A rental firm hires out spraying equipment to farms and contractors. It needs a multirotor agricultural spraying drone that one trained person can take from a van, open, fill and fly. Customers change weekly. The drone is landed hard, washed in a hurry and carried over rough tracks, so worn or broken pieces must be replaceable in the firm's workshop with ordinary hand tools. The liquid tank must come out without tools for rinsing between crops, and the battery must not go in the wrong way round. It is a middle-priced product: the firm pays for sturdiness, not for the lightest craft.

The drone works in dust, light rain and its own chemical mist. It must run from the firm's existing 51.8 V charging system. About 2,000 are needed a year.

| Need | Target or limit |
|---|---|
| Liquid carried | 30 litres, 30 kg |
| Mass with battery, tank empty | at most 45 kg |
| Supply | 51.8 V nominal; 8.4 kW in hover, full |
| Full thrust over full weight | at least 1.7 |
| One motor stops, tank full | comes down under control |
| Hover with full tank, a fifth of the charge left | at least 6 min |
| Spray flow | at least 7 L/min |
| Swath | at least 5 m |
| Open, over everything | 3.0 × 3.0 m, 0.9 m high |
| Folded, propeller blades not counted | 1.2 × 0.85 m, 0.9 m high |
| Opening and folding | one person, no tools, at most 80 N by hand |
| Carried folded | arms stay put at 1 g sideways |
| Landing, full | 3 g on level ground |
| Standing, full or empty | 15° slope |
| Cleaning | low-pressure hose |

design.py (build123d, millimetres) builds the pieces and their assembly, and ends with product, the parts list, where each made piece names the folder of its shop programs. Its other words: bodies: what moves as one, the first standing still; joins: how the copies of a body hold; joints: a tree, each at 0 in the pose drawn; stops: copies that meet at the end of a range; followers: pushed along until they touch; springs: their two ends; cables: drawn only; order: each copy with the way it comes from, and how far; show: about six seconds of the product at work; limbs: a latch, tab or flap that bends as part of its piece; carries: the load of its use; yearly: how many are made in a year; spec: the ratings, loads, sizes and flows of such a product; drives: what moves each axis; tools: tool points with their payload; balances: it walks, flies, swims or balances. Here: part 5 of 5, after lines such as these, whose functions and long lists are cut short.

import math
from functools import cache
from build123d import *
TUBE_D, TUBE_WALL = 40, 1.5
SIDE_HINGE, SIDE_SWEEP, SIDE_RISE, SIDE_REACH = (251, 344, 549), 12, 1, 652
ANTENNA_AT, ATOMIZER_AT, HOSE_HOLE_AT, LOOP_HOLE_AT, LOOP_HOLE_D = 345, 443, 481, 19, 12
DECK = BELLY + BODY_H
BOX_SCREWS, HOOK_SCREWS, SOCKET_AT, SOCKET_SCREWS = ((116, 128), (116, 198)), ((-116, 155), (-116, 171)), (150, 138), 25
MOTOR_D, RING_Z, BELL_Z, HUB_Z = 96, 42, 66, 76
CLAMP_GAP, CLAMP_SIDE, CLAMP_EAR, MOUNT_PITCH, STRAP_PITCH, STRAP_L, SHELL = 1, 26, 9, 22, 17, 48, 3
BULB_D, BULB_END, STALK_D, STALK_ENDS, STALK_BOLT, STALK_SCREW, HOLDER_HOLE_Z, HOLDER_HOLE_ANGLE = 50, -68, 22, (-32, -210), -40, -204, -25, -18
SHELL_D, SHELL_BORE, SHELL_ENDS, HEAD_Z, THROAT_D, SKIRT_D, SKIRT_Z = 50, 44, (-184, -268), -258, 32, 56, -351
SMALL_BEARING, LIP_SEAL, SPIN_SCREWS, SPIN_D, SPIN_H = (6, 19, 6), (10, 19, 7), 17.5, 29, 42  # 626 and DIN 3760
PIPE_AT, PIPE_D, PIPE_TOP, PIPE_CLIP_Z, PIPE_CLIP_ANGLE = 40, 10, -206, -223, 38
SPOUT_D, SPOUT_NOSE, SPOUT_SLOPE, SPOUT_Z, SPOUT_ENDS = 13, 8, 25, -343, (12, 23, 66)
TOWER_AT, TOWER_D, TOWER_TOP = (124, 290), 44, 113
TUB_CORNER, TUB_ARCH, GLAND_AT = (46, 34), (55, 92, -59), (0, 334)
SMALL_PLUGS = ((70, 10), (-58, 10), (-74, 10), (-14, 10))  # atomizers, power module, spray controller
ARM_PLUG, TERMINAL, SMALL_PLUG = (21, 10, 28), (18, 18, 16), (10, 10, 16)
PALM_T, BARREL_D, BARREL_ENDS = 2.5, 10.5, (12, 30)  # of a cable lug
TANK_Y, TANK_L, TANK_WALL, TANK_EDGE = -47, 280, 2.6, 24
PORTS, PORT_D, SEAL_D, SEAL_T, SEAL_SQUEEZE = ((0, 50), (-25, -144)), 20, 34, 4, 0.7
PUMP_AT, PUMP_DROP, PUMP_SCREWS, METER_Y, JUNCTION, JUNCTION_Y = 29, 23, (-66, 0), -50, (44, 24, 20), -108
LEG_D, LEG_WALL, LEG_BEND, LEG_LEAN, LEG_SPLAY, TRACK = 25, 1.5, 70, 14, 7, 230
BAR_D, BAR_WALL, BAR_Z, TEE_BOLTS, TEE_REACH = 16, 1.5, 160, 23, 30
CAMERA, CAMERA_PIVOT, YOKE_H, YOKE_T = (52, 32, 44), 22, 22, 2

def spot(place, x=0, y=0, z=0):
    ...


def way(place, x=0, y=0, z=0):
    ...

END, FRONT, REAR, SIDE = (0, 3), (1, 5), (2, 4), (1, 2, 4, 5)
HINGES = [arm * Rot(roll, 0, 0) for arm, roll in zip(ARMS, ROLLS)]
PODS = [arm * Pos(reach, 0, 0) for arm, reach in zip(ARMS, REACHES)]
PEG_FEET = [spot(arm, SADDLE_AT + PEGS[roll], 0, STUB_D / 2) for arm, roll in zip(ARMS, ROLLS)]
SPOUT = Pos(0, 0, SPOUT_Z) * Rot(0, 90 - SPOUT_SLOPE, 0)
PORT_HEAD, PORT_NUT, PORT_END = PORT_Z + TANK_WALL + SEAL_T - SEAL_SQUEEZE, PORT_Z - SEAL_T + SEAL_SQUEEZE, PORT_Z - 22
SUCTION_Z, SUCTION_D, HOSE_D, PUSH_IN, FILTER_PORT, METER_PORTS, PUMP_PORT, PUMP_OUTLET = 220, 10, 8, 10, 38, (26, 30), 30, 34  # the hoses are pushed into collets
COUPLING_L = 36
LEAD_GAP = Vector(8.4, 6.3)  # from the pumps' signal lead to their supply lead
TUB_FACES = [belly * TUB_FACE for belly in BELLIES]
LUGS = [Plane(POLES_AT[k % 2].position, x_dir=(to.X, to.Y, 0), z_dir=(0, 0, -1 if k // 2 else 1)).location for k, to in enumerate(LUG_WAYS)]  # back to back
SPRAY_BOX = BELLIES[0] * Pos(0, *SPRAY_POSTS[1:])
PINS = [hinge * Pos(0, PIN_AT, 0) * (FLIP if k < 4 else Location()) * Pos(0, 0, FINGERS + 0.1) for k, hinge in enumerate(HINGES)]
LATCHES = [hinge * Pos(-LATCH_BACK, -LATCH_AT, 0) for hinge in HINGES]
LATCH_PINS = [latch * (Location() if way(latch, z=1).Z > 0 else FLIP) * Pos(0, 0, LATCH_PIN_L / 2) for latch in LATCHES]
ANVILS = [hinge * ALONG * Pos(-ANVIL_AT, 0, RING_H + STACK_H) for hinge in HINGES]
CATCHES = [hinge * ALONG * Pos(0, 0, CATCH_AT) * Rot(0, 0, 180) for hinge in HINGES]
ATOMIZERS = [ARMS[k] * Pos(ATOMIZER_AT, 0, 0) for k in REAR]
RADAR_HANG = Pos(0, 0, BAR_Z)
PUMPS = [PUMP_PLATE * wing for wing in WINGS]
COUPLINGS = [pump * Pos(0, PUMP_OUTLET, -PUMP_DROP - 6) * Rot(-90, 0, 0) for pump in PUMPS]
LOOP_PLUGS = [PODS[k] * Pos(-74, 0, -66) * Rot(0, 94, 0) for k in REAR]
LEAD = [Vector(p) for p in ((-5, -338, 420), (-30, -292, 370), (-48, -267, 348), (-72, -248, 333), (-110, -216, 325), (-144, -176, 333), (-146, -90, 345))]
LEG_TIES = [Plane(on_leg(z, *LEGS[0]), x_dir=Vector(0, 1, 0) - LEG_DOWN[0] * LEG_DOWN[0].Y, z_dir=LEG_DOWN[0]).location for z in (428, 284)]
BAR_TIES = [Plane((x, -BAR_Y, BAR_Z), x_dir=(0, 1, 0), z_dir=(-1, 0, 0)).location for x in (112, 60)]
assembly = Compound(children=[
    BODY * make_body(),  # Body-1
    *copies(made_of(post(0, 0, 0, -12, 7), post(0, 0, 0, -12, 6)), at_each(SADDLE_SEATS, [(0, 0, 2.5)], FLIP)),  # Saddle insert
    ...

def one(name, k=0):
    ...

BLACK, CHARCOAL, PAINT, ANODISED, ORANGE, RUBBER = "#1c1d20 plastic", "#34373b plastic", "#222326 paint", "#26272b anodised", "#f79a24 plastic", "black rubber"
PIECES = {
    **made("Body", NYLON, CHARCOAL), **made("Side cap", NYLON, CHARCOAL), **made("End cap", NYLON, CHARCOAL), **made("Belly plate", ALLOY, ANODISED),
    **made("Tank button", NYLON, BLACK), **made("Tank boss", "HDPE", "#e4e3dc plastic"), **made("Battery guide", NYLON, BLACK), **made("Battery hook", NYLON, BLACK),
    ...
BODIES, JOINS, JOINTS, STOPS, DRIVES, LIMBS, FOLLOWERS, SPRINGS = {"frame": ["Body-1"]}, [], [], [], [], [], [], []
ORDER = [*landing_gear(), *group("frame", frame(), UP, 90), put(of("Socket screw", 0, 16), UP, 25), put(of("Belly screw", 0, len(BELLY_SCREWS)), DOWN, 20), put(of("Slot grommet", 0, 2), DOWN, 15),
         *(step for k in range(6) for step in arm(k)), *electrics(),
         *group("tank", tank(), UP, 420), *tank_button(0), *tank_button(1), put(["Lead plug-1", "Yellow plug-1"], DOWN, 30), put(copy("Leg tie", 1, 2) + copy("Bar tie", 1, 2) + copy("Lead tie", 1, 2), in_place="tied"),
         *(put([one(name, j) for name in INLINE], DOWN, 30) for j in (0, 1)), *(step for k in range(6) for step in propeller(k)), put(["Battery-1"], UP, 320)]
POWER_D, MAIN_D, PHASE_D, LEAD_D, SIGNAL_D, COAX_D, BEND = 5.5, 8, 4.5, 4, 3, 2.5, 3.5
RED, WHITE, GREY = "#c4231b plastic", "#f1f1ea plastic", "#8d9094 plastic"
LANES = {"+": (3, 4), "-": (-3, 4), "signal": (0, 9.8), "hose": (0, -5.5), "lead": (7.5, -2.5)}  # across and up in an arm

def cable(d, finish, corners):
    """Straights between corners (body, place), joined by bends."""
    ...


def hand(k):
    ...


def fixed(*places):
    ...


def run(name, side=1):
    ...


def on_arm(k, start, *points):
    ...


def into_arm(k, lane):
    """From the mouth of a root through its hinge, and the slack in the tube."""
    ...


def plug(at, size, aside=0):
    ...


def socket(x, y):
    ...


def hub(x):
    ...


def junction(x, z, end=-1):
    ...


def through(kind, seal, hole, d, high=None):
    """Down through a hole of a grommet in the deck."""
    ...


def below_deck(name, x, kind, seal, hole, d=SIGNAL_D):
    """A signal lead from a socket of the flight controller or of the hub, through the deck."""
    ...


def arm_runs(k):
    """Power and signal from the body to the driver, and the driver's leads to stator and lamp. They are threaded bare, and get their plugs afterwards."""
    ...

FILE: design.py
def atomizer_runs(j, k):
    name = ("right", "left")[j]
    side, (y, z), inline = hand(k), LANES["lead"], [(f"arm {k + 1}", spot(LOOP_PLUGS[j], z=z)) for z in (62, -50)]
    yield HOSE_D, WHITE, fixed(spot(COUPLINGS[j], z=COUPLING_L)) + run("hose", side) + into_arm(k, "hose") + \
        on_arm(k, ATOMIZER_AT, (31, *LANES["hose"]), (68, 0, -84), (PIPE_AT, 0, -160), (PIPE_AT, 0, PIPE_TOP + 5))
    yield LEAD_D, RUBBER, plug(SMALL_PLUGS[j], SMALL_PLUG) + run(f"{name} disc over") + through("arm", 2 * j, 2, LEAD_D) + run(f"{name} disc") + into_arm(k, "lead") + \
        on_arm(k, HOSE_HOLE_AT, (0, y + 2, z + 3)) + on_arm(k, SIDE_REACH + LOOP_HOLE_AT, (-60, 2, z), (0, 1.5, z), (0, 0.5, -42)) + inline + \
        [(f"arm {k + 1}", spot(ATOMIZERS[j] * Rot(0, 0, HOLDER_HOLE_ANGLE), *p)) for p in ((58, 5, -50), (38, 0, HOLDER_HOLE_Z), (4.5, 0, HOLDER_HOLE_Z), (4.5, 0, HEAD_Z + SPIN_H))]
    inlet = [spot(PUMPS[j], side * (x - PUMP_PORT), 0, -PUMP_DROP - 6) for x in (-13, PUSH_IN)]
    yield SUCTION_D, RUBBER, fixed((side * (METER_PORTS[0] - PUSH_IN), METER_Y, SUCTION_Z), (side * (METER_PORTS[0] + 6), METER_Y, SUCTION_Z), *inlet)
    yield SIGNAL_D, RUBBER, fixed(spot(PUMPS[j], -side * 11, -88, -PUMP_DROP)) + run(f"{name} pump") + junction((16, -9)[j], 229)


HUB_FACE, SMALL_FACE, SPRAY_Z = 277, 308, SPRAY_BOX.position.Z + 13
RUNS = [each for k in range(6) for each in arm_runs(k)] + [each for j, k in enumerate(REAR) for each in atomizer_runs(j, k)]
RUNS += [(MAIN_D, (RED, RUBBER)[k % 2], fixed(end) + through("main", 0, k, MAIN_D, end.Z - DECK) + run(f"main {k + 1}") + fixed((SOCKET_AT[0] + 4.5 - 9 * (k % 2), SOCKET_AT[1] + 16.5, DECK - 34 + 10 * (k // 2))))
         for k, end in enumerate(spot(lug, BARREL_ENDS[1], 0, BARREL_D / 2) for lug in LUGS)]
RUNS += [(COAX_D, RUBBER, socket(x, -SMALL_FACE) + run(f"{name} over") + through("signal", 0, hole, COAX_D) + run(name) + into_arm(k, "lead") +
          on_arm(k, ANTENNA_AT, (-25, *LANES["lead"]), (0, 0, -2.5), (0, 0, -TUBE_D / 2 - 5)))
         for k, x, hole, name in zip(FRONT, (84, 66), (1, 2), ("right whip", "left whip"))]
RUNS += [(COAX_D, RUBBER, socket(x, -SMALL_FACE) + run(name) + fixed((side * TOWER_AT[0], -TOWER_AT[1], DECK + TOWER_TOP - 11))) for side, x, name in ((-1, -84, "left rtk"), (1, -102, "right rtk"))]
RUNS += [(SIGNAL_D, GREY, socket(side * 28, -294) + run(name) + socket(x, -SMALL_FACE)) for side, x, name in ((-1, -66, "rtk link"), (1, 102, "radio link"))]
RUNS += [(SIGNAL_D, GREY, below_deck(name, *passage) + run(name) + fixed(spot(face, z=-8), spot(face, z=gap)))
         for name, passage, face, gap in zip(("camera", "status"), ((-8, "signal", 1, 1), (0, "arm", 1, 2)), TUB_FACES, (CAMERA_PIVOT - CAMERA[1] / 2, 0))]
RUNS += [(LEAD_D, RUBBER, fixed((x, -318, SPRAY_Z), (x, -GLAND_AT[1], SPRAY_Z), (x, -GLAND_AT[1], 450), *(p + LEAD_GAP * j for p in LEAD)) + run(name) + junction(7 * j - 18, 237, 1))
         for j, (x, name) in enumerate(((-2.1, "pump signal"), (2.1, "pump supply")))]
RUNS += [
    (LEAD_D, RUBBER, plug(SMALL_PLUGS[2], SMALL_PLUG) + run("module") + hub(-24)),
    (LEAD_D, GREY, below_deck("bus", -8, "trunk", 0, 7, LEAD_D) + run("bus") + below_deck("bus", 16, "signal", 0, 0, LEAD_D)[::-1]),
    (LEAD_D, RUBBER, plug(SMALL_PLUGS[3], SMALL_PLUG) + run("spray supply over") + through("trunk", 0, 6, LEAD_D) + run("spray supply") + fixed((-20, -274, SPRAY_Z))),
    (SIGNAL_D, GREY, below_deck("spray signal", 0, "signal", 1, 3) + run("spray signal") + fixed((20, -274, SPRAY_Z))),
    (LEAD_D, RUBBER, below_deck("radar", 8, "signal", 0, 4, LEAD_D) + run("radar") + fixed(*(spot(tie, LEG_D / 2 + 2.8, 0, z) for tie, z in zip(LEG_TIES, (-12, 12)))) + run("radar tee") +
     fixed(*(spot(tie, BAR_D / 2 + 2.8, 0, z) for tie, z in zip(BAR_TIES, (-12, 8)))) + run("radar bar") + fixed(spot(RADAR_HANG, 28, -8, 6 - BAR_D / 2 - SHELL))),
    (COAX_D, RUBBER, fixed((0, METER_Y - 21, 234)) + junction(0, 234, 1)),
    (COAX_D, RUBBER, fixed((*PORTS[1], PORT_END + 6)) + run("level lead") + junction(-16, 229)),
    (SUCTION_D, RUBBER, fixed((0, PORTS[0][1] - FILTER_PORT + PUSH_IN, SUCTION_Z), (0, METER_Y + METER_PORTS[1] - PUSH_IN, SUCTION_Z)))]
CABLES = [cable(*each) for each in RUNS]


def at_work(rotors, spray):
    """Turns of the rotors, and of the pumps and discs."""
    return {**{f"rotor {n}": 360 * rotors for n in range(1, 7)}, **{f"{name} {n}": 360 * spray for name in ("pump", "disc") for n in (1, 2)}}


THRUST = 217  # newtons, of one rotor at full speed; 105 in hover
LOADS = [{"on": one("Bell", k), "newtons": THRUST, "way": list(way(PODS[k], z=1)), "at": list(spot(PODS[k], z=HUB_Z))} for k in (END[0], FRONT[0], REAR[0])]
FLOWS = [{"of": "water", "bar": 0.05, "in": [*PORTS[0], PORT_HEAD + 1], "out": [0, PORTS[0][1] - 27, SUCTION_Z], "bore": 6},
         *({"of": "water", "bar": 0.5, "in": list(spot(at, PIPE_AT, 0, PIPE_TOP + 4)), "out": list(spot(at * SPOUT, z=SPOUT_ENDS[0] + 2)), "bore": 3} for at in ATOMIZERS)]

product = {
    "name": "Six-rotor spraying drone, 30 litres", "yearly": 2000, "pieces": PIECES, "bodies": BODIES, "joins": JOINS, "joints": JOINTS, "stops": STOPS, "drives": DRIVES, "balances": True,
    "tools": [{"on": "Tank-1", "at": [0, TANK_Y, 480], "payload_kg": 30}],
    "carries": [{"on": ["Tank-1"], "newtons": 300}],  # the liquid presses on floor and walls from inside, 0.04 bar at most
    "cables": CABLES,
    "order": ORDER,  # the arms' leads are plugged in before tubs and covers are shut
    "limbs": LIMBS, "followers": FOLLOWERS, "springs": SPRINGS,
    "show": [{"light": True, "seconds": 0.5}, {"move": at_work(1, 0), "seconds": 1.5}, {"move": at_work(7, 12), "seconds": 4, "steady": True}],
    "spec": {"grams": 34000, "volts": 51.8, "watts": 8400, "flows": FLOWS, "loads": LOADS}}
